Hand-over from the customer visit, for the design office.

The customer is a home brand that sells only online. It wants a round robot vacuum cleaner for flats with pets: one touch on the robot or on the remote, no phone, and it finds its own way around. Most returns in their range come from wound-up hair, tired batteries, scratched tops and parcel damage.

- Volume: 300,000 a year. The shop price is 200 dollars, so it must leave us for 70 dollars or less.
- Size: at most 370 mm across, bristles not counted, and under 90 mm high, to clean under beds. At most 3.4 kg.
- Cleaning: 1,000 Pa of suction, dirt taken right up to the skirting board, and at least 0.4 litre of it held.
- Driving: at least 0.25 m/s, over door sills of 10 mm. It must not fall down stairs or mark furniture.
- Power: a 14.4 V battery and 90 minutes at an average of 25 W.
- Their dock, adapter and remote exist already. The dock has two contacts 76 mm apart and a 38 kHz infrared beacon; the remote uses 38 kHz too. The adapter gives 19 V and 0.6 A through a 5.5 x 2.1 mm plug.
- Care: emptying, filter cleaning and hair removal without tools. The bin must stand rinsing. The owner changes the battery with a cross screwdriver.
- Parcel: shocks of 25 g reach the robot through its carton.
- The top must still look new after a year of wiping and pets.
- Safety to IEC 60335-2-2, dry indoor use.

On our side: we are an injection moulder with a hand assembly line. The largest press takes a part 370 mm across. The line has no stations for adjusting or calibrating, so whatever is screwed together must work as it is, and leads must be hard to mix up.

# The design

**What the floor and the parcel ask**

A robot of 3 kg at 0.28 m/s carries ½ × 3 × 0.28² = 0.12 J into a chair leg. I estimate 10.5 N on each driven wheel. In the carton, 25 g on a 200 g battery is 49 N on whatever holds it in.

Energy is tight. At 25 W for 90 minutes we need 37.5 Wh. Four 18650 cells in series give 14.4 V × 2.6 Ah = 37.4 Wh. A second row of cells would double pack cost and weight, so I take four, which at 2.6 Ah leaves no reserve.

**A 10 mm sill sets the wheel, and the wheel sets the height**

A wheel of 34 mm radius meets a 10 mm edge with its axle 24 mm above and 24 mm behind it. It needs 10.5 N × 24 mm = 0.25 N m, and friction of about 1.0 if it climbs unaided. A 25 mm wheel would need 1.33. The larger wheel wins, with tread grooves 2.2 mm deep to catch the edge.

That fixes the stack: tyre top at 68 mm, wheel arch to 71.6, cover plate from 71.8 to 74.3, then 3 mm of glass. The button and its bezel are the highest point, at 79.3 mm. A laser turret of some 20 mm would break the 90 mm limit and strain the price, so the robot roams without a map and steers by bumper and infrared.

**Who sits where**

Two driven wheels stand 220 mm apart near the middle, with a caster in front. The roller lies between the wheels, and the bin fills the rear. A bin under a top lid would interrupt the top, so it slides out backward. The battery, 75 mm ahead of the middle, balances it.

The bin's floor is about 150 cm² and its dirty room 35 mm deep. With the nose over the inlet added and the filter's well taken off, that is about 0.5 litre. The blower stays in the body, so the bin can be rinsed. Air passes through mesh, foam and pleated paper, then a flat duct, the blower and a grille in the left flank. Foam frames 5 mm thick seal the bin's two ports.

**Wheels that follow the floor**

Each wheel hangs on an arm that swings 22°, a drop of 24.6 mm. Its spring stretches from 49 to 73.45 mm: 0.455 N/mm × 24.45 + 3.5 N = 14.6 N. Levers of 32 and 64 mm make that 7.3 N at the tyre. It has to stay under the 10.5 N that the wheel carries, or the body would rise and lift the roller off the floor.

Three spur stages give 4.8 × 3.46 × 3.54 = 58.8 to 1. A worm would save two stages but waste energy that we lack. The 0.5 N m peak asks about 10 mN m of the motor with losses, roughly 0.5 A against 1.2 A stalled. Two sintered bushes 12.4 mm apart carry the axle; the wheel's load puts 15 N on the inner one, about 1 MPa, and at the peak the gear puts about 45 N on the outer one, 3 MPa. Nylon gears mesh with acetal ones throughout.

**Hair, edges and corners**

Suction alone won't lift pet hair at this power. A roller turns at 1,200 rpm, with four rows of tufts and two rubber blades; the bristles reach 1.2 mm below floor level. Its motor lies 44 mm from the roller. A single 7 to 1 gear pair across that distance would need a wheel of 39 mm radius on an axis only 20 mm above the floor. A 3.5 to 1 gear pair and a 2 to 1 toothed belt do it in a case 17.6 mm thick, which fits between roller and wheel housing. The 0.2 N m peak asks 29 mN m of the motor before losses, about 2.3 A; the board limits it at 2.75 A. A ball bearing carries the driven end and a bush the other.

Two side brushes sweep about 40 mm past the rim. At 31 to 1, their 0.1 N m peak is 3.2 mN m at the motor before losses, about 0.17 A against 0.4 A stalled. Wheel and side motors share one pinion, four in each robot.

The guard under the roller opens with two finger latches, and the roller then lifts out.

**Touching furniture, and not falling**

The front shell moves 4 mm on two leaf springs and presses two switches. At an estimated 3 N at most, the springs absorb 12 mJ, a tenth of the knock; a rubber strip and the stops take the rest. Seven infrared pairs behind a dark window see most obstacles first. Three more look down for stairs, and a switch at each arm reports a hanging wheel.

The shell's lower edge clears the floor by at least 12.4 mm, so it passes over a 10 mm sill. The caster's cup has a front flank of 37° that slides up the edge.

**Moulds, materials and bought parts**

At this volume nearly every piece is moulded, headed, stamped or die-cut. The chassis is one moulding 324 mm across, inside our press limit, with its posts drawn upward; splitting it would add a joint and lose the common datum. Chassis, cover and battery door are flame-retardant PC-ABS because they enclose the pack. Most other housings are ABS, the side brushes' cases are nylon, and the bin is polycarbonate. Axles and headed pins are cold headed and knurled, so they press to a head or shoulder and need no setting.

The top is toughened glass. Gloss plastic would be lighter, but it scratches; the glass costs about 470 g (187 cm³ × 2.5 g/cm³). Motors, blower with driver, pack, switches, belt and bearings are bought.

**Leads that a hand can't mix up**

One main board carries the charger and the drives of all brushed motors. A switch lead in a brush motor's socket could short the pack through the board, so the side brushes have a socket series of their own. On the six outer boards in the bumper, the two sockets differ by one pole, so that their leads can't be swapped.

**Order on the line and on the kitchen table**

Onto the chassis go pads, cliff sensors, caster, bumper springs and switches, then side drives, roller drive, wheel modules, blower and ducts. Flank panels, board, leads and bin follow. Eight screws from below hold the cover. The bumper drops on, its lead plugged in through a notch, and six screws hold its lower strip. Battery, roller, guard and brushes come last. The owner undoes two screws for the battery and one for each side brush.

**Check against the brief**

- One touch, no phone: one button on top serves for it while the rocker is on; how well the robot finds its way without a map is to be tested.
- Size: met, 334 mm long, 330 wide, 79.3 high, against 370 across and 90 high.
- Mass: about 3.0 kg by estimate, of 3.4 allowed; to be weighed.
- Speed: met, 0.28 m/s against 0.25, at 78 rpm, which needs 4,600 rpm of a 5,600 rpm motor.
- Sills: to be tested. The torque suffices, but the belly stands just 10 mm high, and pads, brush hubs and guard lower, so the caster's cup must lift the front, and the tyres need a grip of about 1.0 at the edge. If the tread doesn't give it, a softer tyre must.
- Run time: to be tested, and without reserve. A new pack gives 37.4 Wh / 25 W = 90 minutes, an ageing one less. With every motor at rated current, 2.4 A, it lasts 65 minutes. Cells of 3.4 Ah in the same size, still good for the pack's 8 A, must come in: 14.4 V × 3.4 Ah × 0.8 / 25 W = 94 minutes at 80% capacity. They cost more.
- Voltage: met, 14.4 V.
- Suction: the blower is rated at 1,000 Pa. The trade measures with the inlet closed: no air flows, filters and duct take nothing, and 1,000 − 0 = 1,000 Pa is left, with nothing to spare for leaks at the bin's seals, so we need a blower rated higher. Those leaks, and what reaches the roller in use, when filters and duct take their share, are to be tested.
- Bin: not yet met. The dirty room is about 0.5 litre, but the inlet's sill lies only about 18 mm above its floor, with 150 cm² × 18 mm = 0.27 litre below it, so some dirt may fall back before it is full. A rubber flap inside the inlet must stop that; whether 0.4 litre then goes in is to be tested.
- Skirting: bristles reach it; pick-up is to be tested.
- Stairs and furniture marks: to be tested.
- Dock, adapter, remote: contact spacing (2 × 38 = 76 mm) and jack (5.5 × 2.1 mm) met. Charging takes 16.8 V × 0.5 A = 8.4 W of the adapter's 19 V × 0.6 A = 11.4 W, which leaves 3 W for losses and the board. Three 38 kHz receivers cover beacon and remote; range to be tested.
- Care: partly missed. Bin, filter and roller need no tool, but hair under a side brush means undoing its screw, and the caster can't be taken out. Brush hubs, the caster's stem and the roller in its cup must snap in and pull out by hand; their hold is to be tested. Battery by screwdriver: met, two cross-head screws. Rinsing would rust the bin's latch spring, which is plain steel and must be stainless; the rest of the bin is to be tested.
- Parcel: the battery door sees about 24 MPa, and PC-ABS yields at about 55. The rest is to be tested, above all the button and its bezel, which stand 0.8 mm above the bumper and land first if the robot falls on its top. The carton's insert needs a recess over them.
- Lasting looks: glass chosen for it, but the plastic rim round it and the chromed button stand higher. The rim needs a fine texture that hides scratches; wear to be tested.
- IEC 60335-2-2: to be tested.
- Price: not costed; parts and labour must be added up against the 70 dollars before release. Roaming without a map, brushed drive motors and the shared pinion serve it.
- Press: met, the widest plastic moulding is the bumper, 328 mm against 370. No adjusting: met for gears and shafts, whose places are moulded in. The roller's belt has no tensioner and is stretched by only 0.05 mm, so the tolerances of belt and centres must be summed; whether one infrared threshold suits every robot is to be tested.
- Leads: partly met. The charging pads share a plug type with the drop and bump switches, and the blower with the cliff sensors; only short leads keep them apart, so those must not grow. Pads, drop switches and blower each need a plug that fits no other socket.

Two more points stay open: the wheel gears have only their closed, greased case against dust, and a life test must show whether the axle needs a felt ring; and the glass needs an elastic bond, still to be chosen, because it moves on the cover with temperature.

To the buyer: the bigger cells, stronger blower, inlet flap, stainless latch spring, textured rim, snap-in brushes and caster, and separate plugs are not yet in the model that follows. All of them hold up its release.

design.py (build123d, millimetres) builds the pieces and their assembly, and ends with product, the parts list, where each made piece names the folder of its shop programs. Its other words: bodies: what moves as one, the first standing still; joins: how the copies of a body hold; joints: a tree, each at 0 in the pose drawn; stops: copies that meet at the end of a range; couples: gears, screws, belts and cables; followers: pushed along until they touch; rolls: how it runs on the floor; springs: their two ends; cables: drawn only; order: each copy with the way it comes from, and how far; show: about six seconds of the product at work; along: threaded on before the wire is fixed; bends: pressed aside as the other moves; yearly: how many are made in a year; spec: the ratings, loads, sizes and flows of such a product; drives: what moves each axis; tools: tool points with their payload. Part 1 of 4:

FILE: design.py
"""Round robot vacuum cleaner: two sprung drive wheels, a caster, a roller, two side brushes and a rear bin.

x points to the robot's right, y forward and z up. Angles in plan count from +x toward +y.
"""

import functools
import math

from build123d import *


DRAFT = 0.6  # degrees, the usual draft of a moulded wall
CUT, KEEP = Mode.SUBTRACT, Mode.INTERSECT
SIDES, HANDS = (1, -1), ("right", "left")

# Body
BODY_R, BODY_TOP = 163, 78
BELLY_Z, BELLY_R, FLOOR_Z = 10, 139, 12.4  # underside, its flat part, top of the floor
LIP_Z, LEDGE_Z = 19.5, 21.5  # the chassis' parting line, and the ledge and curbs above it
STEP_R, NOSE_R, NOSE_TOP = 146, 153, 46  # the chassis behind the bumper
STEP_Z = 13.8  # the belly's ramp ends above the bumper's lower edge, so it slides on to every sill that the bumper passes over
LABEL = (100, 45, 25.5)  # the recess for the rating label: length, width, y of its middle
FLANK_Y, FLANK_TOP = -17, 69.2  # where the fixed flanks begin, and where they round in
WALL = 2.2
ROOF_Z, DECK_Z = 71.8, 74.3  # underside and top of the cover's plate
GLASS_R, GLASS_T = 142, 3
CASE_POSTS = [(60, 110), (-60, 110), (65, 24), (-68, 34), (117.5, -86.5), (-117.5, -86.5)]
RIM_POSTS = [(146, 3), (-146, 3)]
POST_TOP = 54
BUTTON_Y, BUTTON_W, BUTTON_L, BUTTON_TOP = 91.5, 19, 21, 79.3
BUTTON_TRAVEL, BUTTON_SPARE, BUTTON_FLANGE = 0.25, 0.35, (0.65, 1.9)  # the button stands on its switch, with room to spare above and below its flange
PANEL_ANGLE, PANEL_W, PANEL_TOP = -31, 52.6, 54
PANEL_MID = (LIP_Z + PANEL_TOP) / 2
PANEL_DEEP = 6.5  # to the floor of the switch pocket
ROCKER_AT, JACK_AT = (-0.8, 0.5), (14, -3.5)
GRILLE_PITCH, RECEIVER_BOARD, RECEIVER_DEEP, RECEIVER_HOLES = 4.2, (17, 14), 7.3, [(-2.5, 5), (0, 5), (2.5, 5)]
RECEIVER_X, RECEIVER_PEG = 3 * GRILLE_PITCH, 1.5 * GRILLE_PITCH

FLOOR_RIBS = [(3, 74, 12, 30), (20, 74, 34, 30), (-76, -47, 22, 30), (33, 58, 108, 18), (54, 80, 118, 30), (120, 150, -52, 30)]  # x from, x to, y, top

# Bumper
BUMPER_Y, BUMPER_R, BUMPER_END, BUMPER_TRAVEL = 5, 164, -8.5, 4
BUMPER_FOOT, BUMPER_TOP, BUMPER_INSIDE = 15.5, 78.5, 160.3
RIM_UNDER, BOSS_TOP = 75.2, 26  # the underside of its lip; the top of its screw bosses
WINDOW_Y, WINDOW_Z, WINDOW_T = 23, (31, 59), 2
RUBBER_Z, RUBBER_T = (16.5, 28), 2.2
STRIP_Z, STRIP_INSIDE = 13, STEP_R + 0.1 + BUMPER_TRAVEL  # pushed home, the strip's rim bears on the chassis' step
BUMPER_SCREW_R, BUMPER_SCREW_ANGLES = 157.8, (7.5, 38, 75, 105, 142, 172.5)
GUIDE_PEG = (148.3, -6)
EYE_ANGLES, EYE_Z = (68, 46, 23), 46  # infrared pairs behind the window, on each side of the beacon board
EYE_R, EYE_BOARD, EYE_PORT = 157.4, (22, 10), (2.2, 7.4)  # their boards' face and size, and where each port begins and ends beside its wall
BEACON_R, BEACON_BOARD, BEACON_X = 156.3, (44, 12), 14.5  # the middle board: one more pair, and the two receivers that find the dock
LINK_SOCKET, LINK_Z = 3.6, -1.4  # from a board's end to the middle of its JST SH socket; where the leads enter, behind the board
LINK_PITCH, INWARD_POLES, OUTWARD_POLES = 1, 6, 5  # an eye board's two sockets differ, so its leads can't be swapped
CREASE_Z, CREASE_DEEP = (62.8, 66.7), 0.45  # the step under its rounded rim, at the front and at the ends
SENSOR_L, SENSOR_W, SENSOR_T, SENSOR_HOLE = 22, 6, 1, (9.5, 1.3)
CHIP_X = 4.5  # emitter and receiver stand this far to either side of an opaque wall
CLIFFS = [(90, 151), (18, 155), (162, 155)]  # angle, radius
POD_L, POD_W, POD_Z = 31, 9.4, (14, 28)
LENS_X, LENS_D, LENS_Z, CLIFF_BOARD_Z = 3.6, 4.6, 15.8, 22.6  # the lenses stand inside their chips, so that the two beams cross on the floor
RUNNER_ANGLE, RUNNER_R = 78.5, (NOSE_R - BUMPER_TRAVEL, NOSE_R + 2)  # the runners lie under the bumper's lip over its whole travel
LEAF_AT, LEAF_W, LEAF_T, LEAF_HOLE = (23, 152.4, 36), 8, 0.3, 2.4
LEAF_ROOT, LEAF_ARM, LEAF_FOOT, LEAF_BENDS, LEAF_BEND_R = 11, 41.1, 4, (-8, -45), 1.5
BUMP_SWITCH = (80, 124)
PLUG_NOTCH = (-28, -4, 68)  # x from, x to, top: through it the bumper's lead is plugged in with the cover on

# Wheel modules; places are (y, z)
WHEEL_R, WHEEL_W, WHEEL_X, RIM_R = 34, 19, 110, 29.5
AXLE, PIVOT, WHEEL_MOTOR = (-10, WHEEL_R), (54, 26), (37, 42)
PIVOT_HOLES, PIVOT_PLAY, KNURL_BITE = (3, 3.5), 0.12, 0.08  # the stepped pin's inner and outer hole, its play in them, and how much smaller a knurl's hole is
DROP = 22  # degrees that the arm swings down
ARM_X, ARM_SPLIT, ARM_OUT, CASE_WALL, PIN_FOOT, ARM_SLOPE = 121, 132, 137.5, 1.5, 120.7, 1
PIVOT_TUBE, NECK_X = (98.4, 128.7), 107  # the tube's ends; the inner end of the box that joins it to the motor's cup
ARM_EARS = [(1, 13.6), (39, 25.6), (-24, 50.6)]
SPRING_PEG, SPRING_PEG_D, SWITCH_PEG, SWITCH_PEG_D = (46, 58), 4.5, (50, 65), 3.5
SPRING_X, SPRING_HOOK_Y = 129.5, -22
SPRING_POST, SPRING_RIB = 3.2, 2.6  # the depth of the post that its rear hook goes round, and of the rib that braces the post above that hook
HOOD_PLAN = [(98, -47, 1), (122, -47, 1), (122, -31.5), (138.7, -31.5, 1), (138.7, 50.5, 1), (129, 50.5), (129, 58.5, 1), (98, 58.5, 1)]
WELL_PLAN = [(98, -47, 1), (122, -47, 1), (122, -31.5), (138.7, -31.5, 1), (138.7, 31, 1), (120, 31), (120, 27), (98, 27, 1)]
HOOD_WALL, HOOD_DECK, HOOD_ROOF = 2, 57.9, 64.5
HOOD_LUGS, LUG_HEADINGS, LUG_T = [(110, -53), (131, -37.5), (91.5, 56)], (90, 90, 0), 2.8  # each heading points to the housing's wall
PIVOT_HEAD = 130.9  # where the pin's head bears
AXLE_END, AXLE_HEAD, AXLE_SQUARE, HUB_FACE, HUB_RECESS = 135, (6, 2.2), 2.8, 113.3, 102.8  # the head is (across flats, thick)

# Gears: (module, teeth, profile shift)
PINION, PINION_W, PINION_DEEP = (0.5, 10, 0.3), 4.3, 5.1
WHEEL_SHAFT, SIDE_SHAFT, ROLLER_SHAFT, ROLLER_PINION_GAP, ROLLER_PINION_W = 7, 8, 8, 2.6, 5  # shafts and gap count from their motor's face
FIRST_WHEEL, FIRST_PINION = (0.5, 48, -0.3), (0.5, 13, 0.3)
SECOND_WHEEL, SECOND_PINION = (0.5, 45, -0.3), (0.7, 13, 0.3)
AXLE_GEAR = (0.7, 46, -0.3)
SIDE_WHEEL, SIDE_OUTPUT, SIDE_OUTPUT_W = (0.5, 60, -0.3), (0.5, 52, -0.3), 3.2
ROLLER_PINION, ROLLER_WHEEL = (0.6, 12, 0.3), (0.6, 42, -0.3)
BELT_PITCH, BELT_TEETH, BELT_W, PULLEYS, BELT_CENTRES = 2, 55, 6, (16, 32), 30.6
PIN_D, PIN_PLAY, PIN_SEAT = 2, 0.2, 1.97
CLIP = (1.9, 4.5, 0.5)  # groove, outside, thickness

# Roller; places are (y, z)
ROLLER, ROLLER_MOTOR = (-31, 20), (1.5, 50)
BRUSH_R, BLADE_R, CORE_R, CORE_BORE, CORE_HALF = 21.2, 20.4, 11, 11.6, 67  # bristles and blades reach below the floor, and are bent by it
GROOVE_W, GROOVE_DEEP, TUFT_DEEP, PLUG_SKIRT = 3, 2.6, 4.3, 3
BLADE_ANGLES, ROW_ANGLES = (0, 180), (60, 120, 240, 300)  # each blade stands between two rows of tufts
TUFTS, TUFT_PITCH, TUFT_D, TWIST = 20, 6.5, 2.5, 70  # TWIST: degrees from a chevron's point to its ends, which lead and sweep dirt to the middle
CAVITY_HALF, CAVITY_R = 74.5, 22.6
SLANT, BIN_SLANT = 87.1, 92  # z - y on the 45 degree faces of chassis and bin, with the inlet's foam between them
INLET_HALF, INLET_Y = 68, (-62.5, -48.5)
GUARD_HALF, GUARD_Y, GUARD_Z, GUARD_SEAT = 85.6, (-65.2, -1.9), 5, 14
GUARD_WINDOW = (72, -50.5, -9)
GUARD_TONGUES, GUARD_LATCHES, GUARD_SCREWS = (-66, 0, 66), (-47, 47), (-64, -21, 21, 64)
DRIVE_X, DRIVE_SPLIT, DRIVE_OUT = 77.2, 88.5, 94.8
ROLLER_MOTOR_L = 46
DRIVE_EARS = [(-37.6, 40.4), (-4, 23), (-9, 65.8)]
DRIVE_POST, DRIVE_POST_TOP, DRIVE_FOOT, DRIVE_FOOT_Z = (71, -22), 51.5, (85, 5), 20

# Side brushes
SIDE_BRUSH, SIDE_HEADING = (107, 78), 170  # the gearcase points that way from the brush
SIDE_EARS = [(25, 19.6), (25, -19.6)]
SIDE_RIM, SIDE_LID_T, SIDE_MOTOR_L = 33, 1.6, 18.4
SIDE_HUB_R, SIDE_REACH, SIDE_STUB = 16, 77, 4.8
SIDE_TURN = (90, 60)  # where the first tuft of each brush points; the tufts are evenly spaced and lie on the floor

# Caster, pads, battery
CASTER_Y, CASTER_WELL_R, CASTER_ROOF, CASTER_TRAIL, CASTER_R = 120, 22.5, 28, 6, 9
CASTER_AXLE_D, CASTER_AXLE_HEAD = 2.1, 13.4  # over its knurl; where its head bears
CASTER_BOSS, CASTER_FLOAT, STEM_TIP = CASTER_ROOF + 10, 0.2, 3  # the top of the swivel's bearing, its end float, and the stem's knurled tip
PAD_AT, PAD_W, PAD_L, PAD_T, PAD_Z, PAD_TAB = (38, 118), 21, 19, 0.4, 9, 6
DOOR_HALF, DOOR_Y, DOOR_T = 57, (52, 103), 2.2
DOOR_SCREW, DOOR_TONGUE = (47.5, 95), (44.2, 48.6)
POCKET_HALF, POCKET_Y, POCKET_TOP = 41, (55.5, 94.5), 51
PACK, PACK_PLUG, PACK_PITCH = (70, 37, 37.4), (33, 75, 17.4), 3  # its plug stands on edge beside it

# Air path
FAN, FAN_R, FAN_Z, FAN_HEADING = (-29, 18), 29, (35, 53), 230
FAN_OUTLET, FAN_SPOUT, DUCT_W = 26, 34, 16  # the outlet's offset, length and width
FAN_EARS, FAN_EAR_Z = [(9, 22), (-55.5, -8.5)], 39
DUCT_WALL, MOUTH_HALF, MOUTH_Y, INTAKE_Z = 2, 48, -41.05, (54.5, 61, 68)
INTAKE_EARS, EXHAUST_EAR = [(52, -29), (-55, -29)], (-71, -10)
FOAM_T, FILTER_FOAM_T, FAN_SEAL = 2, 4, (28, 36)
SEAL_T = 5  # the bin's two face seals, of very soft semi-closed-cell EPDM foam (3 kPa at 30 %); 1.55 of squeeze, of which the bin's play leaves 0.9
SEAL_INSIDE, MOUTH_INSIDE, BATTERY_PAD = (137, 20, 2), (2 * (MOUTH_HALF - DUCT_WALL), INTAKE_Z[2] - INTAKE_Z[0] - 2 * DUCT_WALL, 1), (50, 18, 1)  # length, width, corner

# Bin
BIN_R, BIN_HALF, BIN_WIDE, BIN_FRONT, BIN_NOSE = 162.6, 98, 114.3, -68.8, (75, -45.5)
BIN_TOP, BIN_WALL, BIN_RIB_X, TRAY_Z = 65.5, 2.2, 68, 47
BIN_SEAM, LEAD_IN = 47.3, (1.1, 3)  # the step in its rear wall; the rim's chamfer, wide and deep, that leads the tray's sponge in
LID_Z, LID_T, GASKET = 66.9, 2, (2, 3)  # the lid's underside; its sponge strip, thick and wide
FILTER = (110, 52, -102)  # length, width, y of its middle
TRAY_SPONGE, FILTER_SPONGE = (3, 4, 2.25), (3, 5, 2.2)  # each strip's thickness and width, and the gap that it is squeezed into
GRIP_X, GRIP_Y, GRIP_FOOT = 84, (-102, -80), 55.5  # the tray's two tabs
LATCH_HALF, LATCH_Y, LATCH_TRAVEL, HOOK_L, HOOK_PLAY = 20, (-158.8, -153.3, -143), 3.5, 7.1, 0.5  # the bin can be pushed 0.6 further into its foam, so the hook has 1.1 in all to rise in
CATCH_Z, CATCH_END = 57.7, 54.5  # the ledge of the barbs that hold the lid, and the ends of its loops

# Main board
BOARD_Z, BOARD_T = 56, 1.6
BOARD_PLAN = [(87, 39.5, 2), (87, 108, 3), (66, 127, 20), (37, 141, 3), (-37, 141, 3), (-66, 127, 20), (-87, 108, 3), (-87, 39.5, 2)]
BOARD_SCREWS = [(53.5, 61), (-53.5, 61), (0, 131)]
JST = {"PH": (2, 0, 6), "ZH": (1.5, 0, 4.5), "XH": (2.5, 0, 7), "VH": (3.96, 13, 4.5), "GH": (1.25, 2.4, 2.2)}  # pitch; where the leads enter: ahead of its middle (0 from above), and over the board
SOCKETS = {  # x, y, turn, poles, series; the side brushes have a series of their own, which the plugs of the switches beside them don't fit
    "battery": (27, 118.5, 180, 3, "VH"), "power": (72.5, 100, 90, 4, "VH"), "pads": (14, 136, 180, 2, "PH"), "roller": (34, 44, 0, 2, "XH"), "fan": (3, 44, 0, 4, "PH"),
    "front cliff": (-50, 128, 206, 4, "PH"), "bumper": (-16, 137.5, 180, 12, "GH"), "receiver": (-82.5, 99, -90, 3, "PH"),
    **{f"{hand} {what}": (side * x, y, side * turn, poles, series) for side, hand in zip(SIDES, HANDS) for what, x, y, turn, poles, series in (
        ("wheel", 82.5, 52, 90, 6, "PH"), ("drop", 82.5, 65, 90, 2, "PH"), ("brush", 82.5, 75, 90, 2, "ZH"), ("cliff", 82.5, 85.5, 90, 4, "PH"), ("bump", 73, 114.5, 138, 2, "PH"))}}

# Pilot holes of the thread-forming screws
PILOT = {3: 2.4, 2.6: 2.1, 2.2: 1.75}


# ---------------------------------------------------------------- sketches and drafted features

def polar(r, angle, about=(0, 0)):
    return about[0] + r * math.cos(math.radians(angle)), about[1] + r * math.sin(math.radians(angle))


def bearing(a, b):
    """The direction from a to b, in degrees."""
    return math.degrees(math.atan2(b[1] - a[1], b[0] - a[0]))


def swung(point, about, angle):
    return polar(math.dist(point, about), bearing(about, point) + angle, about)


def meeting(a, from_a, b, from_b, turn):
    """The point at these distances from a and b; turn is 1 to the left of the line from a to b, -1 to its right."""
    d = math.dist(a, b)
    return polar(from_a, bearing(a, b) + turn * math.degrees(math.acos((from_a**2 + d * d - from_b**2) / (2 * from_a * d))), a)


def chain(arcs):
    """A face from corners (start, middle, end), joined by straight lines; a sharp corner has no middle."""
    edges = []
    for (a, m, b), (following, _, _) in zip(arcs, arcs[1:] + arcs[:1]):
        if m:
            edges.append(Edge.make_three_point_arc(a, m, b))
        if math.dist(b, following) > 1e-6:
            edges.append(Edge.make_line(b, following))
    return Face(Wire(edges))


def outline(corners, grow=0):
    """The face inside corners (x, y) or (x, y, radius), with every side moved outward by grow."""
    if sum(a[0] * b[1] - a[1] * b[0] for a, b in zip(corners, corners[1:] + corners[:1])) < 0:
        corners = corners[::-1]
    arcs = []
    for before, here, after in zip(corners[-1:] + corners[:-1], corners, corners[1:] + corners[:1]):
        coming = bearing(before, here)
        turn = (bearing(here, after) - coming + 180) % 360 - 180
        hand, half = math.copysign(1, turn), math.radians(abs(turn) / 2)
        tip = polar(grow / math.cos(half), coming + turn / 2 - 90, here)
        r = here[2] + hand * grow if len(here) > 2 else 0
        if r < 0.1:
            arcs.append((tip, None, tip))
        else:
            middle = polar(r / math.cos(half) - r, coming + turn / 2 + 90 * hand, tip)
            arcs.append((polar(-r * math.tan(half), coming, tip), middle, polar(r * math.tan(half), coming + turn, tip)))
    return chain(arcs)


def hull(circles, grow=0):
    """The face inside a band stretched round circles (centre, radius), listed anticlockwise."""
    normals = [bearing(a, b) - math.degrees(math.acos((ra - rb) / math.dist(a, b))) for (a, ra), (b, rb) in zip(circles, circles[1:] + circles[:1])]
    arcs = []
    for (centre, r), start, end in zip(circles, normals[-1:] + normals[:-1], normals):
        arcs.append(tuple(polar(r + grow, start + (end - start) % 360 * share, centre) for share in (0, 0.5, 1)))
    return chain(arcs)


def oblong(x0, x1, y0, y1, r=0):
    return outline([(x0, y0, r), (x1, y0, r), (x1, y1, r), (x0, y1, r)])


def disc(at, r):
    return Face(Wire.make_circle(r, Plane((*at, 0), (0, -1, 0), (0, 0, 1))))


def prism(sketch, z0, z1, slope=DRAFT, on=Plane.XY):
    """The sketch extruded from z0, where it has its size, to z1, narrowing by slope degrees."""
    (face,) = sketch.faces()
    way = math.copysign(1, z1 - z0)
    with BuildPart() as feature:
        extrude(face.moved(Pos(0, 0, z0)), amount=abs(z1 - z0), dir=(0, 0, way))
        if slope:
            walls = [f for f in feature.faces() if f.bounding_box(optimal=False).size.Z > abs(z1 - z0) / 2]
            draft(walls, Plane((0, 0, z0), z_dir=(0, 0, way)), slope)
    return feature.solid().moved(on.location)


def block(x0, x1, y0, y1, z0, z1, slope=DRAFT, r=0, on=Plane.XY):
    return prism(oblong(min(x0, x1), max(x0, x1), min(y0, y1), max(y0, y1), r), z0, z1, slope, on)


def peg(at, d, z0, z1, slope=DRAFT, on=Plane.XY):
    """A round boss or hole, d across at z0 and narrowing toward z1."""
    base = Plane((*at, z0), (0.6, 0.8, 0), (0, 0, z1 - z0))
    long = abs(z1 - z0)
    shape = Solid.make_cone(d / 2, d / 2 - long * math.tan(math.radians(slope)), long, base) if slope else Solid.make_cylinder(d / 2, long, base)
    return shape.moved(on.location)


def pilot(at, size, mouth, end, on=Plane.XY):
    """The cored hole for a thread-forming screw."""
    return peg(at, PILOT[size] + 0.08, mouth, end, 0.55, on)


def seat(at, d, mouth, floor, on=Plane.XY):
    """A press seat: a lead-in, then 3 mm without draft."""
    way = math.copysign(1, floor - mouth)
    land = floor - 2.95 * way
    return turned([(0, mouth - way), (d / 2 + 0.3, mouth - way), (d / 2 + 0.25, mouth), (d / 2, land), (d / 2, floor), (0, floor)], at, on)


def turned(profile, at=(0, 0), on=Plane.XY, seam=-90):
    """The profile (radius, z) revolved about an upright axis."""
    with BuildPart() as feature:
        with BuildSketch(Plane.XZ):
            add(outline(profile))
        revolve(axis=Axis.Z)
    return feature.solid().moved(on.location * Location((*at, 0), seam))


def clipped(shape, *others):
    """What shape has in common with all the others."""
    for other in others:
        shape = Compound(list(shape.intersect(other).solids()))
    return shape


def pair(*shapes):
    """The right-hand features and their mirror images."""
    return [*shapes, *(s.mirror(Plane.YZ) for s in shapes)]


def facing(angle, r=0, about=(0, 0)):
    """A level plane at radius r whose y points outward at that angle and whose x runs clockwise along the rim."""
    return Plane((*polar(r, angle, about), 0), (*polar(1, angle - 90), 0), (0, 0, 1))


def upright(angle, r, z, about=(0, 0)):
    """An upright plane at radius r whose normal points outward at that angle and whose y points up."""
    return Plane((*polar(r, angle, about), z), (*polar(1, angle + 90), 0), (*polar(1, angle), 0))


ACROSS = Plane.YZ  # sketches in (y, z), heights along x
LENGTHWISE = Plane((0, 0, 0), (1, 0, 0), (0, -1, 0))  # sketches in (x, z), heights along -y


def teeth(gear):
    """The outline of an involute spur gear of 20 degrees, with a tooth on +x and backlash for moulding."""
    module, count, shift = gear
    pressure = math.radians(20)
    pitch = module * count / 2
    base, tip, root = pitch * math.cos(pressure), pitch + module * (0.85 + shift), pitch - module * (1.2 - shift)

    def half(r):
        a = math.acos(min(base / r, 1))
        thick = math.pi / 2 + 2 * shift * math.tan(pressure) - 0.09
        return math.degrees(thick / count + math.tan(pressure) - pressure - math.tan(a) + a)

    start = max(base, root) if base > root + 0.1 else root
    flank = [start, (start + tip) / 2, tip]
    arcs = []
    for k in range(count):
        middle = 360 * k / count
        for hand, radii in ((-1, flank), (1, flank[::-1])):
            foot = polar(root, middle + hand * half(start))
            steps = [tuple(polar(r, middle + hand * half(r)) for r in radii)]
            if start > root:
                steps.insert(hand > 0, (foot, None, foot))
            arcs += steps
    return chain(arcs)


def centres(a, b):
    return a[0] * (a[1] + b[1]) / 2


def in_mesh(turn, driver, follower, toward):
    """How far the follower is turned when the driver stands at turn and the follower lies toward that angle."""
    return toward + 180 + 180 / follower[1] - (turn - toward) * driver[1] / follower[1]


def pulley(count):
    """The outline of a pulley for a round-tooth belt of 2 mm pitch, with a groove on +x."""
    r, depth = count * BELT_PITCH / math.tau - 0.26, 0.78
    arcs = []
    for k in range(count):
        middle, mouth = 360 * k / count, math.degrees(0.72 / r)
        arcs.append((polar(r, middle - mouth), polar(r - depth, middle), polar(r, middle + mouth)))
    return chain(arcs)


# Gear centres and gearcase outlines
FIRST_GEAR = polar(centres(PINION, FIRST_WHEEL), 200, WHEEL_MOTOR)
SECOND_GEAR = meeting(AXLE, centres(SECOND_PINION, AXLE_GEAR), FIRST_GEAR, centres(FIRST_PINION, SECOND_WHEEL), -1)
ARM_HULL = [(AXLE, 19), (SECOND_GEAR, 13.6), (FIRST_GEAR, 14.8), (WHEEL_MOTOR, 12.8)]
IDLER = meeting(ROLLER, BELT_CENTRES, ROLLER_MOTOR, centres(ROLLER_PINION, ROLLER_WHEEL), 1)
DRIVE_HULL = [(ROLLER, 12.7), (ROLLER_MOTOR, 14.5), (IDLER, 15.3)]
SIDE_IDLER = (centres(PINION, SIDE_OUTPUT), 0)
SIDE_MOTOR = (SIDE_IDLER[0] + centres(PINION, SIDE_WHEEL), 0)
SIDE_HULL = [((0, 0), 15.5), (SIDE_IDLER, 17.5), (SIDE_MOTOR, 12.8), (SIDE_IDLER, 17.5)]
SIDE_POSTS = [polar(math.hypot(*ear), SIDE_HEADING + bearing((0, 0), ear), SIDE_BRUSH) for ear in SIDE_EARS]


# ---------------------------------------------------------------- chassis

def roller_section(grow):
    """The roller's cavity in (y, z): round over the brush, with a slanted back toward the bin."""
    top = ROLLER[1] + CAVITY_R
    slant = SLANT - 2.3 * math.sqrt(2)
    back = GUARD_Y[0] - 0.4
    return outline([(ROLLER[0] + CAVITY_R + 0.4, 0), (ROLLER[0] + CAVITY_R - 0.1, top, CAVITY_R - 0.5), (top - slant, top), (back + 0.15, back + 0.15 + slant), (back - 0.1, 0)], grow)


def door_outline(grow=0):
    """The battery door, with its notch round the caster."""
    with BuildSketch() as door:
        add(oblong(-DOOR_HALF - grow, DOOR_HALF + grow, DOOR_Y[0] - grow, DOOR_Y[1] + grow, 4 + grow))
        add(disc((0, CASTER_Y), CASTER_WELL_R + WALL + 0.2 - grow), mode=CUT)
    return door.face()


def tub():
    """The room inside the front and the rear half of the chassis, out to the middle of their walls."""
    return (turned([(0, 11), (BELLY_R - 0.6, 11), (STEP_R - 1, STEP_Z + 0.7), (STEP_R - 1, LIP_Z + 1), (NOSE_R - 1, LIP_Z + 1), (NOSE_R - 1, 80), (0, 80)]),
            turned([(0, 11), (BELLY_R, 11), (BODY_R - 1.5, 16.8), (BODY_R - 1.5, 80), (0, 80)]))


def bin_bay():
    side = [(BIN_HALF + 0.5, BIN_FRONT + 0.7), (BIN_HALF + 0.5, -113), (105, -126), (105, -200)]
    return prism(outline(side + [(-x, y) for x, y in side[::-1]]), LIP_Z, 0, -DRAFT)


def hood_windows():
    """Dirt inlet, the drive's slot, the battery lead's notch, and windows for the tongues of guard and door."""
    x0, x1 = CAVITY_HALF + 2, DRIVE_OUT + 0.5
    return [block(-INLET_HALF, INLET_HALF, *INLET_Y, 20, 50, -DRAFT, r=2),
            clipped(prism(disc(ROLLER, 13.1), x0, x1, 0, ACROSS), block(x0, x1, -60, 0, FLOOR_Z, 0, 0)),
            block(x0, x1, ROLLER[0] - 13.4, ROLLER[0] + 16, FLOOR_Z, 50, -DRAFT),
            block(POCKET_HALF - 7, POCKET_HALF + 4, 78, 91, POCKET_TOP - 8, 60, -DRAFT),
            *[block(x - 5.3, x + 5.3, GUARD_Y[1] - 2.4, GUARD_Y[1] + 5, FLOOR_Z, 17, -DRAFT) for x in GUARD_TONGUES],
            *pair(block(DOOR_TONGUE[0] - 0.2, DOOR_TONGUE[1] + 0.3, DOOR_Y[0] - 4.5, DOOR_Y[0] + 4.6, BELLY_Z + 1.9, 60, -DRAFT))]


def latch_slots(reach=4):
    return [block(x - 7.3, x + 7.3, 12.2, 14.8, -GUARD_Y[0] - 1, reach - GUARD_Y[0], 0, on=LENGTHWISE) for x in GUARD_LATCHES]


def leaf_pilots():
    return pair(pilot(LEAF_AT[::2], 2.2, -LEAF_AT[1] - 0.5, 7 - LEAF_AT[1], LENGTHWISE))


def pod_rooms(on):
    """A channel and a window each for emitter and receiver, with a wall between them from the board to the outer face; the board's seat; a notch for the leads."""
    low, high = POD_Z
    channels = [shape for s in SIDES for shape in (block(s * 0.75, s * 13.3, -2.55, 2.55, LENS_Z, high + 1, -DRAFT, r=0.4, on=on), peg((s * LENS_X, 0), LENS_D + 0.1, low - 1, LENS_Z + 0.5, 0, on))]
    return [*channels, block(-9, -0.8, -2.6, 2.6, low - 1, low + 0.5, 0, r=1, on=on), peg((LENS_X, 0), LENS_D + 1, low - 1, low + 0.5, 0, on),
            block(-SENSOR_L / 2 - 0.15, SENSOR_L / 2 + 0.15, -SENSOR_W / 2 - 0.15, SENSOR_W / 2 + 0.15, CLIFF_BOARD_Z, high + 1, -DRAFT, on=on),
            block(-13.7, 13.7, -6.5, 6.5, high, 50, -DRAFT, on=on)]


def make_chassis():
    ahead = block(-200, 200, FLANK_Y - WALL, 200, LIP_Z, 80), block(-200, 200, FLANK_Y - WALL, 200, LIP_Z, 0, 0)
    in_front, in_rear = tub()
    pods = [facing(*cliff) for cliff in CLIFFS]
    with BuildPart() as chassis:
        # Front half: belly, step, ledge over the bumper's lower strip, wall
        front = turned([(0, BELLY_Z), (BELLY_R, BELLY_Z), (STEP_R, STEP_Z), (STEP_R + 0.1, LIP_Z), (NOSE_R, LIP_Z), (NOSE_R - 0.3, NOSE_TOP), (NOSE_R - 2.1, NOSE_TOP),
                        (NOSE_R - 2.4, LEDGE_Z), (STEP_R - 2.1, LEDGE_Z), (STEP_R - 2.2, STEP_Z + 1.5), (BELLY_R - 0.6, FLOOR_Z), (0, FLOOR_Z)])
        add(clipped(front, ahead[0].fuse(ahead[1])))
        # Rear half: a dish with a lip that carries the cover's flanks
        dish = turned([(0, BELLY_Z), (BELLY_R, BELLY_Z), (BODY_R - 0.3, 15.6, 1), (BODY_R, LIP_Z), (0, LIP_Z)])
        room = turned([(0, FLOOR_Z), (BELLY_R - 0.3, FLOOR_Z), (BODY_R - 2.5, 17.6), (BODY_R - 2.4, 30), (0, 30)])
        cross_wall = block(STEP_R - 1.5, 200, FLANK_Y - WALL - 0.2, 0, 0, 30)
        add(clipped(dish, block(-200, 200, -200, FLANK_Y, LIP_Z + 1, 0)).cut(room.cut(*pair(cross_wall))))

        # Hoods over the roller, its idle end, the guard, the battery and the caster
        hood = prism(roller_section(2.3), -90, 90, 0, ACROSS)
        add([clipped(hood, block(-CAVITY_HALF - 2.3, CAVITY_HALF + 2.3, -80, 0, 11, 50)),
             block(-GUARD_HALF - 2.6, GUARD_HALF + 2.6, GUARD_Y[0] - 2, GUARD_Y[1] + 2.6, 11, GUARD_SEAT + WALL),
             block(-GUARD_HALF - 2.6, -70, ROLLER[0] - 9.4, ROLLER[0] + 9.4, 11, ROLLER[1] + 9.2)])
        add([prism(door_outline(2.4), 11, BELLY_Z + DOOR_T + WALL),
             block(-POCKET_HALF - 2.1, POCKET_HALF + 2.1, POCKET_Y[0] - 2.1, POCKET_Y[1] + 2.1, 13, POCKET_TOP + 2, r=4),
             clipped(turned([(0, 11), (CASTER_WELL_R + WALL, 11), (CASTER_WELL_R + 2, CASTER_ROOF + WALL, 2), (4.6, CASTER_ROOF + WALL), (4.4, CASTER_BOSS), (0, CASTER_BOSS)], (0, CASTER_Y)), in_front)])
        # Side brush dishes, each with a ring that seats its gearcase
        add(pair(clipped(turned([(0, 11), (35.6, 11), (35.6, 12.2), (20.7, 14.8), (20.6, LEDGE_Z), (0, LEDGE_Z)], SIDE_BRUSH), in_front)))
        add(pair(peg(SIDE_BRUSH, 41, LIP_Z, 13.3)))
        # Curbs under the wheel housings, and the trough under the roller's drive
        curb = prism(outline(HOOD_PLAN, HOOD_WALL + 0.1), 11, LEDGE_Z).cut(prism(outline(HOOD_PLAN), 10, LEDGE_Z + 1, -DRAFT))
        add(pair(clipped(curb, in_front)))
        add(clipped(prism(disc(ROLLER, 14.8), 97.9, GUARD_HALF + 0.4, 0, ACROSS), block(GUARD_HALF + 0.4, 97.9, -60, 0, 12, 0)))
        # Pods of the cliff sensors, plinths of the pads, seats of the leaf springs
        add([block(-POD_L / 2, POD_L / 2, -POD_W / 2, POD_W / 2, LIP_Z, z, r=2, on=on) for on in pods for z in POD_Z])
        add(block(-POD_L / 2, POD_L / 2, -7, 0, LIP_Z, POD_Z[0], on=pods[0]))
        ramp = turned([(0, PAD_Z), (BELLY_R - 2.2, PAD_Z), (BELLY_R + 1.2, BELLY_Z + 1), (0, BELLY_Z + 1)])
        add(pair(clipped(block(CASTER_WELL_R + 2, 54, DOOR_Y[1] + 3, 145, 11.5, PAD_Z - 1, 10, r=2), ramp)))
        x, y, z = LEAF_AT
        add(pair(block(x - 5.8, x + 5.2, y - 3.4, y + 0.17, LIP_Z, z + LEAF_W / 2 + 1), block(x - 5.8, x + 5.2, y - 3.4, y + 1.3, LIP_Z, z - LEAF_W / 2 - 0.1),
                 block(x - 2.3, x + 2.3, y - 6.5, y - 2.5, LIP_Z + 1, z + 4)))

        # The bin's bay: front wall, side walls, and the horns that the bin slides on
        add([clipped(block(-102, 102, BIN_FRONT + 0.6, BIN_FRONT + 3, 11, 19), in_rear),
             *pair(clipped(prism(outline([(100.4, -66), (102.9, -66), (117, -108.8), (114.4, -108.8)]), 11, 34), in_rear),
                   clipped(prism(outline([(101.7, -70), (104.2, -70), (117, -108.8), (114.4, -108.8)]), 11, 64), in_rear),
                   clipped(block(BIN_HALF + 0.3, BIN_HALF + 2.5, -112, -67, 11, LIP_Z), in_rear),
                   *[clipped(block(BIN_HALF + 1, x, y - 0.8, y + 0.8, 11, LIP_Z), in_rear) for x, y in ((108.5, -88), (112.5, -101))],
                   block(MOUTH_HALF + 6, CAVITY_HALF + 1.5, -44.2, -42.2, 42, 60))])
        add(bin_bay(), mode=CUT)
        # Ribs behind the switch panel and the grille
        panel = facing(PANEL_ANGLE)
        backing = block(-28.1, -25.9, 148.5, 160, 11, PANEL_TOP - 4, on=panel), block(-1.2, 1.2, -1.2, 9, 11, PANEL_TOP - 4, on=facing(18, 0, (115.5, -104.3)))
        add(pair(*[clipped(rib, in_rear, peg((0, 0), 2 * BODY_R - 9.1, 11, PANEL_TOP)) for rib in backing]))

        # Ribs on the floor, and the walls under the rear part of the board and in front of the bin
        ribs = [block(x0, x1, y - 0.9, y + 0.9, 11, top) for x0, x1, y, top in FLOOR_RIBS]
        ribs += [block(x - 0.9, x + 0.9, -1, POCKET_Y[0] - 1, 11, 30) for x in (-76.5, -52, 20, 42, 74.5)]
        walls = [block(BOARD_SCREWS[0][0] + 6.5, 86, POCKET_Y[0] - 2.1, POCKET_Y[0] + 0.4, 11, BOARD_Z - 4), block(CAVITY_HALF + 4, 102, BIN_FRONT + 0.8, BIN_FRONT + 2.8, 18, 34),
                 block(59.1, 60.9, 113, 128, 11, 30), block(DRIVE_X + 2, 96, -50.9, -49.1, 11, 33)]
        add([clipped(rib, in_rear) for rib in ribs[:3] + ribs[6:] + pair(*ribs[3:6], *walls)])

        # Posts: cover screws, board, wheel housings, side gearcases, blower, ducts, roller drive, bump switches
        add([clipped(peg(at, 10.2, 11, POST_TOP), in_rear) for at in CASE_POSTS[:4]] + [clipped(peg(at, 12, 11, POST_TOP, 1.6), in_rear) for at in CASE_POSTS[4:]])
        x, y = RIM_POSTS[0]
        add(pair(clipped(block(x - 5, x + 12, y - 5, y + 5, 11, NOSE_TOP, r=3), in_front), clipped(block(139.5, x - 3, y - 5, y + 5, 11, LEDGE_Z), in_front)))
        x, y = CASE_POSTS[0]
        add(pair(block(x + 3.8, x + 10, y - 0.9, y + 0.9, 11, BOARD_Z)))
        towers = [(at, 13 if at[0] else CASTER_ROOF + 1) for at in BOARD_SCREWS]
        add([turned([(0, z), (4.2, z), (3.9, BOARD_Z - 10), (2.9, BOARD_Z - 8.5), (2.8, BOARD_Z), (0, BOARD_Z)], at) for at, z in towers])
        bosses = [(at, 11, LEDGE_Z) for x, y in HOOD_LUGS for at in ((x, y), (-x, y))]
        bosses += [((s * x, y), 11, SIDE_RIM - SIDE_LID_T) for x, y in SIDE_POSTS for s in SIDES]
        bosses += [(at, 43.5, INTAKE_Z[1] - 2) for at in INTAKE_EARS] + [(DRIVE_POST, 41.8, DRIVE_POST_TOP), (EXHAUST_EAR, 31, sum(FAN_Z) / 2)]
        bosses += [(FAN_EARS[0], 11, FAN_EAR_Z - 1.5), (FAN_EARS[1], 29, FAN_EAR_Z - 1.5)]
        add([peg(at, 5.6, top, foot, -DRAFT) for at, foot, top in bosses])
        add([peg(at, 5.9, foot + 0.5, GUARD_SEAT + 1, -DRAFT) for at, foot, top in bosses if foot in (29, 31)])
        add([peg(at, 4, FAN_EAR_Z - 2, FAN_EAR_Z + 2.7) for at in FAN_EARS])
        add([peg(DRIVE_FOOT, 9.8, 11, DRIVE_FOOT_Z), *pair(turned([(0, 13), (5.6, 13), (5.5, 15.6), (2.9, 15.6), (2.8, 23), (0, 23)], (DOOR_SCREW[0], DOOR_SCREW[1])))])
        x, y = BUMP_SWITCH
        add(pair(*[clipped(block(x + dx - 1.5, x + dx + 1.5, y - 2.2, y + 12, 11, NOSE_TOP), in_front) for dx in (-3.25, 3.25)]))
        add(pair(*[peg((x + dx, y), 2.04, NOSE_TOP - 1, NOSE_TOP + 3, 0) for dx in (-3.25, 3.25)]))

        # From below: the roller's cavity, the guard's seat, battery pocket, caster well, dishes, wheel wells
        add([clipped(prism(roller_section(0), -90, 90, 0, ACROSS), block(-CAVITY_HALF, CAVITY_HALF, -80, 0, 9, 50)),
             block(-GUARD_HALF - 0.4, GUARD_HALF + 0.4, GUARD_Y[0] - 0.3, GUARD_Y[1] + 0.4, 4, GUARD_SEAT),
             block(-GUARD_HALF - 0.4, -70, ROLLER[0] - 7.3, ROLLER[0] + 7.3, 9, ROLLER[1] + 7),
             block(70, DRIVE_X, ROLLER[0] - 4.5, ROLLER[0] + 4.5, 9, ROLLER[1] + 4.5)], mode=CUT)
        add([prism(door_outline(0.25), 9.5, BELLY_Z + DOOR_T),
             block(-POCKET_HALF, POCKET_HALF, *POCKET_Y, 11, POCKET_TOP, r=2),
             turned([(0, 5), (CASTER_WELL_R + 0.1, 5), (CASTER_WELL_R - 0.2, CASTER_ROOF), (0, CASTER_ROOF)], (0, CASTER_Y)),
             *pair(peg(DOOR_SCREW, 8, 11, 13.6))], mode=CUT)
        add(pair(turned([(0, 8), (34, 8), (34, BELLY_Z - 0.1), (18.6, 12.6), (18.5, 14.5), (7.7, 14.5), (7.5, 13), (0, 13)], SIDE_BRUSH)), mode=CUT)
        add(block(-LABEL[0] / 2, LABEL[0] / 2, LABEL[2] - LABEL[1] / 2, LABEL[2] + LABEL[1] / 2, BELLY_Z - 1, BELLY_Z + 0.3, r=4), mode=CUT)
        add(pair(peg(SIDE_BRUSH, 36, 16.7, LEDGE_Z + 1, -DRAFT), peg(SIDE_BRUSH, 10.5, 12.5, 17, -DRAFT), prism(outline(WELL_PLAN, -0.1), 9, 15, -DRAFT)), mode=CUT)
        add(block(PACK[0] / 2 - 4.5, PACK[0] / 2 - 2.5, POCKET_Y[0] - 1, POCKET_Y[0] + 14, POCKET_TOP + 1, 16))  # keeps the pack off its plug and leads
        add(hood_windows() + latch_slots(), mode=CUT)
        # Cliff sensors' rooms, slots for the pads' tabs and the bumper's guide pegs
        add([shape for on in pods for shape in pod_rooms(on)], mode=CUT)
        add(block(-13.3, 13.3, -10, -POD_W / 2 - 0.2, STEP_Z + 2.4, LEDGE_Z + 1, -DRAFT, on=pods[0]).cut(peg((0, CASTER_Y), 2 * (CASTER_WELL_R + WALL) + 0.2, STEP_Z, CASTER_ROOF)), mode=CUT)
        x, y = GUIDE_PEG
        add(pair(block(x - 1.9, x + 1.9, y - BUMPER_TRAVEL - 1.5, y + 1.5, 19, 22, 0),
                 *[block(PAD_AT[0] + s * (PAD_W / 2 - 0.9), PAD_AT[0] + s * (PAD_W / 2 + 0.3), PAD_AT[1] - PAD_TAB / 2 - 0.1, PAD_AT[1] + PAD_TAB / 2 + 0.1, 13, 8, -DRAFT) for s in SIDES]), mode=CUT)
        # Screw wells and holes
        wells = [(at, 7, POST_TOP) for at in CASE_POSTS[:4]] + [(at, 7, NOSE_TOP) for at in RIM_POSTS] + [(DRIVE_FOOT, 6.6, DRIVE_FOOT_Z)]
        add([peg(at, d, 9, top - 2) for at, d, top in wells] + [peg(at, 8.8, 9, POST_TOP - 2, 1.6) for at in CASE_POSTS[4:]]
            + [peg(at, 5, z - 2, BOARD_Z - 11) for at, z in towers], mode=CUT)
        add([peg(at, 3.3, top - 3, top + 1, 0) for at, d, top in wells + [(at, 0, POST_TOP) for at in CASE_POSTS[4:]]]
            + [pilot(at, 2.6, BOARD_Z + 0.5, BOARD_Z - 12) for at in BOARD_SCREWS]
            + [pilot(at, 2.6, top + 4.5 if at in FAN_EARS else top + 0.5, max(foot + 1, top - 14)) for at, foot, top in bosses]
            + pair(pilot(DOOR_SCREW, 2.6, 13, 24)) + leaf_pilots()
            + [peg((0, CASTER_Y), 4.05, CASTER_ROOF - 0.1, CASTER_ROOF + 11, -0.55)], mode=CUT)
    return chassis.part


# ---------------------------------------------------------------- top cover, glass, button, flank panels

def cover_hulls():
    """Rear half: flat ring, rounded rim and flank. Front half: a low shoulder under the bumper. Last, the room that it leaves for the chassis' wall."""
    return (turned([(0, DECK_Z), (145.3, DECK_Z), (145.5, BODY_TOP, 0.3), (149.6, BODY_TOP), (150.1, BODY_TOP - 0.5), (158.6, 76.2, 13), (BODY_R - 1.1, FLANK_TOP + 0.3), (BODY_R - 0.6, FLANK_TOP - 0.2), (BODY_R, LIP_Z), (0, LIP_Z)]),
            turned([(0, DECK_Z), (NOSE_R - 0.6, DECK_Z, 2.5), (NOSE_R - 0.3, NOSE_TOP), (0, NOSE_TOP)]),
            turned([(0, NOSE_TOP), (NOSE_R + 0.2, NOSE_TOP), (NOSE_R + 0.5, LIP_Z - 1), (0, LIP_Z - 1)]))


def rim_runners(z):
    """Ribs that the bumper's rim rides on."""
    return [block(-1.1, 1.1, *RUNNER_R, NOSE_TOP, z, math.copysign(DRAFT, z - NOSE_TOP), on=facing(a)) for a in (RUNNER_ANGLE, 180 - RUNNER_ANGLE)]

def make_top_cover():
    ring = GLASS_R + 0.5
    rear, front, under = cover_hulls()
    with BuildPart() as cover:
        add([clipped(rear, block(-200, 200, -200, FLANK_Y, LIP_Z - 1, 80)), clipped(front, block(-200, 200, FLANK_Y - 1.5, 200, 0, 80, 0))])
        add(rim_runners(RIM_UNDER - 0.3))
        inside = turned([(0, ROOF_Z), (147.5, ROOF_Z), (147.7, 75.6), (157.2, 74.2, 11), (BODY_R - 2.9, FLANK_TOP - 0.6), (BODY_R - 2.2, LIP_Z - 1), (0, LIP_Z - 1)])
        add([clipped(inside, block(-200, 200, -200, FLANK_Y - WALL, LIP_Z - 2, 80)),
             turned([(0, ROOF_Z), (NOSE_R - 2.5, ROOF_Z, 1), (NOSE_R - 2.1, NOSE_TOP), (0, NOSE_TOP)]), under], mode=CUT)
        # Openings for the bin, the flank panels, the bump switches and the bumper's plug
        notch = outline([(-PANEL_W / 2 - 0.5, -30), (PANEL_W / 2 + 0.5, -30), (PANEL_W / 2 + 0.15, PANEL_TOP - PANEL_MID + 0.15, 2.5), (-PANEL_W / 2 - 0.15, PANEL_TOP - PANEL_MID + 0.15, 2.5)])
        x, y = BUMP_SWITCH
        add([block(-BIN_WIDE - 0.5, BIN_WIDE + 0.5, -200, -100, FLANK_TOP, 0, -DRAFT), block(*PLUG_NOTCH[:2], 140, 160, PLUG_NOTCH[2], 40, -DRAFT),
             *pair(prism(notch, -10, 5, 0, upright(PANEL_ANGLE, BODY_R, PANEL_MID)), block(x - 8.5, x + 8.5, y - 6, y + 15, NOSE_TOP + 7, 40, -DRAFT))], mode=CUT)
        # Ring round the glass, posts, ribs, the latch's catch and the button's hole
        add(turned([(ring, DECK_Z - 1), (ring, DECK_Z + 2), (ring + 1.1, DECK_Z + 2), (ring + 1.2, DECK_Z - 1)]))
        posts = [(at, POST_TOP) for at in CASE_POSTS] + [(at, NOSE_TOP) for at in RIM_POSTS]
        add([clipped(peg(at, 6, z, BODY_TOP - 1.5, -DRAFT), rear) if at[1] < FLANK_Y else peg(at, 6, z, ROOF_Z + 1, -DRAFT) for at, z in posts])
        add(pair(block(RIM_POSTS[0][0] + 2, NOSE_R - 1.5, RIM_POSTS[0][1] - 1, RIM_POSTS[0][1] + 1, ROOF_Z + 0.5, NOSE_TOP)))
        add([*[block(x - 0.65, x + 0.65, y, -48, ROOF_Z + 1, FLANK_TOP) for x, y in ((-72, -128), (-24, -145), (24, -145), (72, -128))],
             block(-72, 72, -108.6, -107.3, ROOF_Z + 1, FLANK_TOP), block(-17, 17, LATCH_Y[1] - HOOK_PLAY - 2, LATCH_Y[1] - HOOK_PLAY, 75, FLANK_TOP)])
        add(pair(*[peg((x - 1.2, y + 1), 1.8, z + SUB_MICROSWITCH_LEVER_T + 0.3, ROOF_Z + 1, -DRAFT) for (x, y), z in ((BUMP_SWITCH, NOSE_TOP), (DROP_SWITCH, HOOD_DECK))]))  # keep the switches on their pegs
        add([pilot(at, 3, z - 0.5, ROOF_Z) for at, z in posts], mode=CUT)
        add(prism(button_outline(-1.6), ROOF_Z - 1, DECK_Z + 1, 0).moved(Pos(0, BUTTON_Y)), mode=CUT)
    return cover.part


def button_outline(grow=0):
    return oblong(-BUTTON_W / 2 - grow, BUTTON_W / 2 + grow, -BUTTON_L / 2 - grow, BUTTON_L / 2 + grow, 3.5 + grow)


def make_glass():
    with BuildPart() as glass:
        with BuildSketch():
            Circle(GLASS_R)
        extrude(amount=GLASS_T)
        chamfer(glass.edges().sort_by(Axis.Z)[-1], 1, 1.8)
        add(prism(button_outline(2.9), -1, GLASS_T + 1, 0).moved(Pos(0, BUTTON_Y)), mode=CUT)
    return glass.part


def make_bezel():
    """Stands on the cover's plate, inside the glass, and laps over the glass' edge."""
    top = BUTTON_TOP - DECK_Z
    with BuildPart() as bezel:
        add(prism(button_outline(3.9), GLASS_T + 0.1, top, 0))
        chamfer(bezel.faces().sort_by(Axis.Z)[-1].edges(), 1.3)
        add(prism(button_outline(2.5), GLASS_T + 0.1, 0))
        add([prism(button_outline(0.2), BUTTON_FLANGE[1], top + 1), prism(button_outline(1.2), -1, BUTTON_FLANGE[1] + BUTTON_SPARE)], mode=CUT)
    return bezel.part


def power_symbol(grow=0):
    """The lit window in the button: an open ring and a bar."""
    with BuildSketch() as symbol:
        Circle(6.2 + grow)
        Circle(4.8 - grow, mode=CUT)
        with Locations((0, 5)):
            Rectangle(4.4 - 2 * grow, 6, mode=CUT)
        with Locations((0, 3.6)):
            Rectangle(1.4 + 2 * grow, 7.6 + 2 * grow)
    return symbol.faces()


def make_button_cap():
    top = BUTTON_TOP - DECK_Z
    with BuildPart() as cap:
        add([prism(button_outline(), BUTTON_FLANGE[1], top), prism(button_outline(0.95), *BUTTON_FLANGE, 0)])
        add([prism(button_outline(-1.3), 0, top - 1.3), *[prism(f, top - 2, top + 1, 0) for f in power_symbol()]], mode=CUT)
    return cap.part


def make_light_guide():
    """Carries the light of the board's LED into the symbol, and the finger's push down to the switch."""
    top, foot = BUTTON_TOP - DECK_Z, BOARD_Z + BOARD_T + 5 - DECK_Z
    with BuildPart() as guide:
        add([prism(button_outline(-1.45), top - 3.1, top - 1.3, 0), *[prism(f, top - 1.4, top, 0) for f in power_symbol(-0.05)]])
        add([peg((0, 0), 3.8, top - 3, foot), *[peg((0, s * 5.5), 2.6, top - 3, foot + 2) for s in SIDES]])
    return guide.part


def panel_blank():
    """A plate that follows the flank, with a flange behind the cover's notch; z points outward from the middle of its face."""
    up = Plane((0, 0, -BODY_R), (1, 0, 0), (0, 1, 0))
    half = PANEL_TOP - PANEL_MID
    face = outline([(-PANEL_W / 2, 0.1 - half), (PANEL_W / 2, 0.1 - half), (PANEL_W / 2, half, 2.4), (-PANEL_W / 2, half, 2.4)])
    barrel = lambda r: peg((0, 0), 2 * r, -30, 30, 0, up)
    with BuildPart() as blank:
        add(clipped(prism(face, -7, 1), peg((0, 0), 2 * BODY_R + 0.2, -30, 30, 0.8, up)))
        add(clipped(block(-PANEL_W / 2 - 2.5, PANEL_W / 2 + 2.5, -half - 1.2, half + 2.5, -9, 0, r=2), barrel(BODY_R - 2.85)))
        add([barrel(BODY_R - 4.5), clipped(block(-PANEL_W / 2 + 1.8, PANEL_W / 2 - 1.8, 1.8 - half, half - 1.8, -9, 0, r=1), barrel(BODY_R - 2.2))], mode=CUT)
    return blank.part


def make_switch_panel():
    x0, x1, half = -9.2, 21.6, 12
    with BuildPart() as panel:
        add(panel_blank())
        add(block(x0 - 1.6, x1 + 1.6, -half - 1.1, half + 2.1, -1.9, -PANEL_DEEP - 1.6, r=2))
        add([block(x0, x1, 0.5 - half, 0.5 + half, 1, -PANEL_DEEP, r=0.8),
             block(ROCKER_AT[0] - 6.5, ROCKER_AT[0] + 6.5, ROCKER_AT[1] - 9.6, ROCKER_AT[1] + 9.6, -5, -10, 0),  # cut-out 19.2 x 13
             block(JACK_AT[0] - 4.6, JACK_AT[0] + 4.6, JACK_AT[1] - 4.6, JACK_AT[1] + 4.6, -5, -10, 0)], mode=CUT)
    return panel.part


def make_grille():
    """The exhaust's outlet in the left flank; beside the duct, the rear infrared receiver looks through a slot"""
    with BuildPart() as grille:
        add(panel_blank())
        add([block(x - 1.1, x + 1.1, -11, 13, -6, 1, -DRAFT, r=1) for x in (GRILLE_PITCH * k for k in range(-5, 6))], mode=CUT)
        add([shape for x in (RECEIVER_X - RECEIVER_PEG, RECEIVER_X + RECEIVER_PEG)
             for shape in (block(x - 0.85, x + 0.85, -3, 3, -2.2, -RECEIVER_DEEP), peg((x, 0), 1.4, -RECEIVER_DEEP, -RECEIVER_DEEP - 1.6, 0))])
    return grille.part


# ---------------------------------------------------------------- bumper

def bumper_radius(z):
    return BUMPER_R - (z - BUMPER_FOOT) * 0.016


def band(inside, outside, z0, z1, start):
    """A band round the bumper's face from y = start forward, between two offsets from that face; its edges flare outward and its corners are round."""
    flare = (outside - inside) * 0.15
    ring = turned([(bumper_radius(z) + d, z) for d, z in ((inside, z0), (outside, z0 - flare), (outside, z1 + flare), (inside, z1))], (0, BUMPER_Y))
    return clipped(ring, prism(oblong(start, 200, z0 - flare - 0.1, z1 + flare + 0.1, 3), -200, 200, 0, ACROSS))


SHOULDER_Z = 66.5
BUMPER_LINING = [(149.5, 76.2), (158.8, 74.2, 9), (BUMPER_INSIDE - 0.4, SHOULDER_Z - 1), (BUMPER_INSIDE, WINDOW_Z[0] - 1.5), (BUMPER_R - 2.2, WINDOW_Z[0] - 3), (BUMPER_R - 2.05, BUMPER_FOOT)]


def bumper_half():
    return block(-200, 200, BUMPER_END, 200, BUMPER_FOOT - 1, 80)


def eye_places():
    """(angle, radius of its face, size) of every board in the bumper."""
    return [(90, BEACON_R, BEACON_BOARD)] + [(90 - side * (90 - a), EYE_R, EYE_BOARD) for side in SIDES for a in EYE_ANGLES]


def eye_openings():
    """A port for each emitter and receiver; the wall between two of them reaches the window."""
    spans = [(a, s * EYE_PORT[0], s * EYE_PORT[1], 2.5) for a, _, _ in eye_places() for s in SIDES] + [(90, s * (BEACON_X - 3.6), s * (BEACON_X + 3.6), 3.4) for s in SIDES]
    ports = []
    for a, *ends, half in spans:
        (x0, y0), (x1, y1) = (polar(BUMPER_INSIDE + 0.6, a + math.degrees(t / BUMPER_INSIDE), (0, BUMPER_Y)) for t in ends)
        ports.append(block(x0, x1, EYE_Z - half, EYE_Z + half, 5 - min(y0, y1), -max(y0, y1) - 14, -DRAFT, on=LENGTHWISE))
    return ports


def eye_ribs(angle, r, size):
    """What a board lies on: the wall between its chips, a rib at each end, and lips at its ends and over its top edge."""
    on, end, top, foot = facing(angle, 0, (0, BUMPER_Y)), size[0] / 2, EYE_Z + size[1] / 2, EYE_Z - size[1] / 2
    ribs = [block(-1.25, 1.25, r - 0.31, 162, 76, foot, on=on)]
    for s in SIDES:
        leaf = angle == 90 - s * (90 - EYE_ANGLES[0])  # a leaf spring bears on this one
        ribs += [block(s * (end - 2.6), s * (end + 0.6), r - 0.31, 162, 76, LEAF_AT[2] - LEAF_W / 2 - 1 if leaf else foot, on=on),
                 block(s * (end - 0.15), s * (end + 1.8), r - 1.3, 162, 76, foot + 0.5, on=on), block(s * (end - 1.6), s * (end + 1), r - 1.2, 161, 76, top + 0.1, on=on)]
    return ribs


def make_bumper():
    middle = (0, BUMPER_Y)
    section = [(BUMPER_R - CREASE_DEEP, BUMPER_FOOT), (bumper_radius(SHOULDER_Z) - CREASE_DEEP, SHOULDER_Z), (161.4, 76, 10.5), (154, BUMPER_TOP - 0.5), (153.6, BUMPER_TOP), (147.5, BUMPER_TOP, 0.4), (147.6, RIM_UNDER), (149.3, RIM_UNDER),
               *BUMPER_LINING]
    with BuildPart() as bumper:
        add(clipped(turned(section, middle), bumper_half()))
        face = turned([(BUMPER_R - 1.2, BUMPER_FOOT), (BUMPER_R, BUMPER_FOOT), (bumper_radius(70), 70), (BUMPER_R - 2.6, 70)], middle)
        below = outline([(BUMPER_END - 1, 0), (BUMPER_Y + BUMPER_R, 0), (BUMPER_Y + BUMPER_R, CREASE_Z[0]), (BUMPER_END - 1, CREASE_Z[1])])
        add(clipped(face, prism(below, -200, 200, 0, ACROSS), bumper_half()))
        add(band(-WINDOW_T, 1, *WINDOW_Z, WINDOW_Y), mode=CUT)
        add(eye_openings(), mode=CUT)
        # Bosses for the lower strip, ribs that hold the sensor boards, fins that press the bump switches
        for a in BUMPER_SCREW_ANGLES:
            boss = prism(outline([(-2.7, -2.7, 2.6), (2.7, -2.7, 2.6), (2.7, 5), (-2.7, 5)]), BOSS_TOP + 1, LIP_Z - 0.3, on=facing(a, BUMPER_SCREW_R, middle))
            y = polar(BUMPER_SCREW_R, a, middle)[1]
            add(clipped(boss, block(-200, 200, 0, BOSS_TOP + 0.2, -y - 8, 8 - y, 1, on=LENGTHWISE)))
        add([pilot(polar(BUMPER_SCREW_R, a, middle), 2.6, LIP_Z - 1, BOSS_TOP - 1) for a in BUMPER_SCREW_ANGLES], mode=CUT)
        under_rim = turned([(0, 30), (BUMPER_INSIDE + 0.8, 30), (BUMPER_INSIDE + 0.4, 70), (157, 75.5), (0, 75.5)], middle)
        ribs = [rib for place in eye_places() for rib in eye_ribs(*place)]
        x, y = BUMP_SWITCH
        add([clipped(rib, under_rim) for rib in ribs + pair(block(x + 3.7, x + 5.9, y + 5.87 + BUMPER_TRAVEL, 150, 76, NOSE_TOP + 0.5))])
    return bumper.part


def make_window():
    """Dark, but clear to infrared."""
    with BuildPart() as window:
        add(band(-WINDOW_T, 0, WINDOW_Z[0] + 0.15, WINDOW_Z[1] - 0.15, WINDOW_Y + 0.15))
    return window.part


def make_rubber_strip():
    with BuildPart() as strip:
        add(turned([(bumper_radius(RUBBER_Z[0]), RUBBER_Z[0]), (BUMPER_R + RUBBER_T, RUBBER_Z[0] + 0.3, 0.8), (BUMPER_R + RUBBER_T - 0.2, RUBBER_Z[1] - 0.3, 0.8), (bumper_radius(RUBBER_Z[1]), RUBBER_Z[1])], (0, BUMPER_Y)))
        add(prism(oblong(WINDOW_Y, 200, RUBBER_Z[0] - 0.2, RUBBER_Z[1] + 0.2, 2), -200, 200, 0, ACROSS), mode=KEEP)
    return strip.part


def strip_clearance(grow):
    """What the lower strip keeps clear of, with the bumper out or pushed in."""
    with BuildSketch() as clear:
        add(disc((0, 0), STRIP_INSIDE + grow))
        add(pair(hull([(SIDE_BRUSH, 21.2), ((SIDE_BRUSH[0], SIDE_BRUSH[1] + BUMPER_TRAVEL), 21.2)], grow)))
        for angle, r in CLIFFS:
            along, out = polar(BUMPER_TRAVEL, 180 - angle)
            x0, x1, y1 = min(along, 0) - POD_L / 2 - 0.6, max(along, 0) + POD_L / 2 + 0.6, POD_W / 2 + 0.6 + out
            add(outline([(x0 - 9, -12), (x1 + 9, -12), (x1, y1, 3), (x0, y1, 3)], grow).moved(facing(angle, r).location))
    return clear.face()
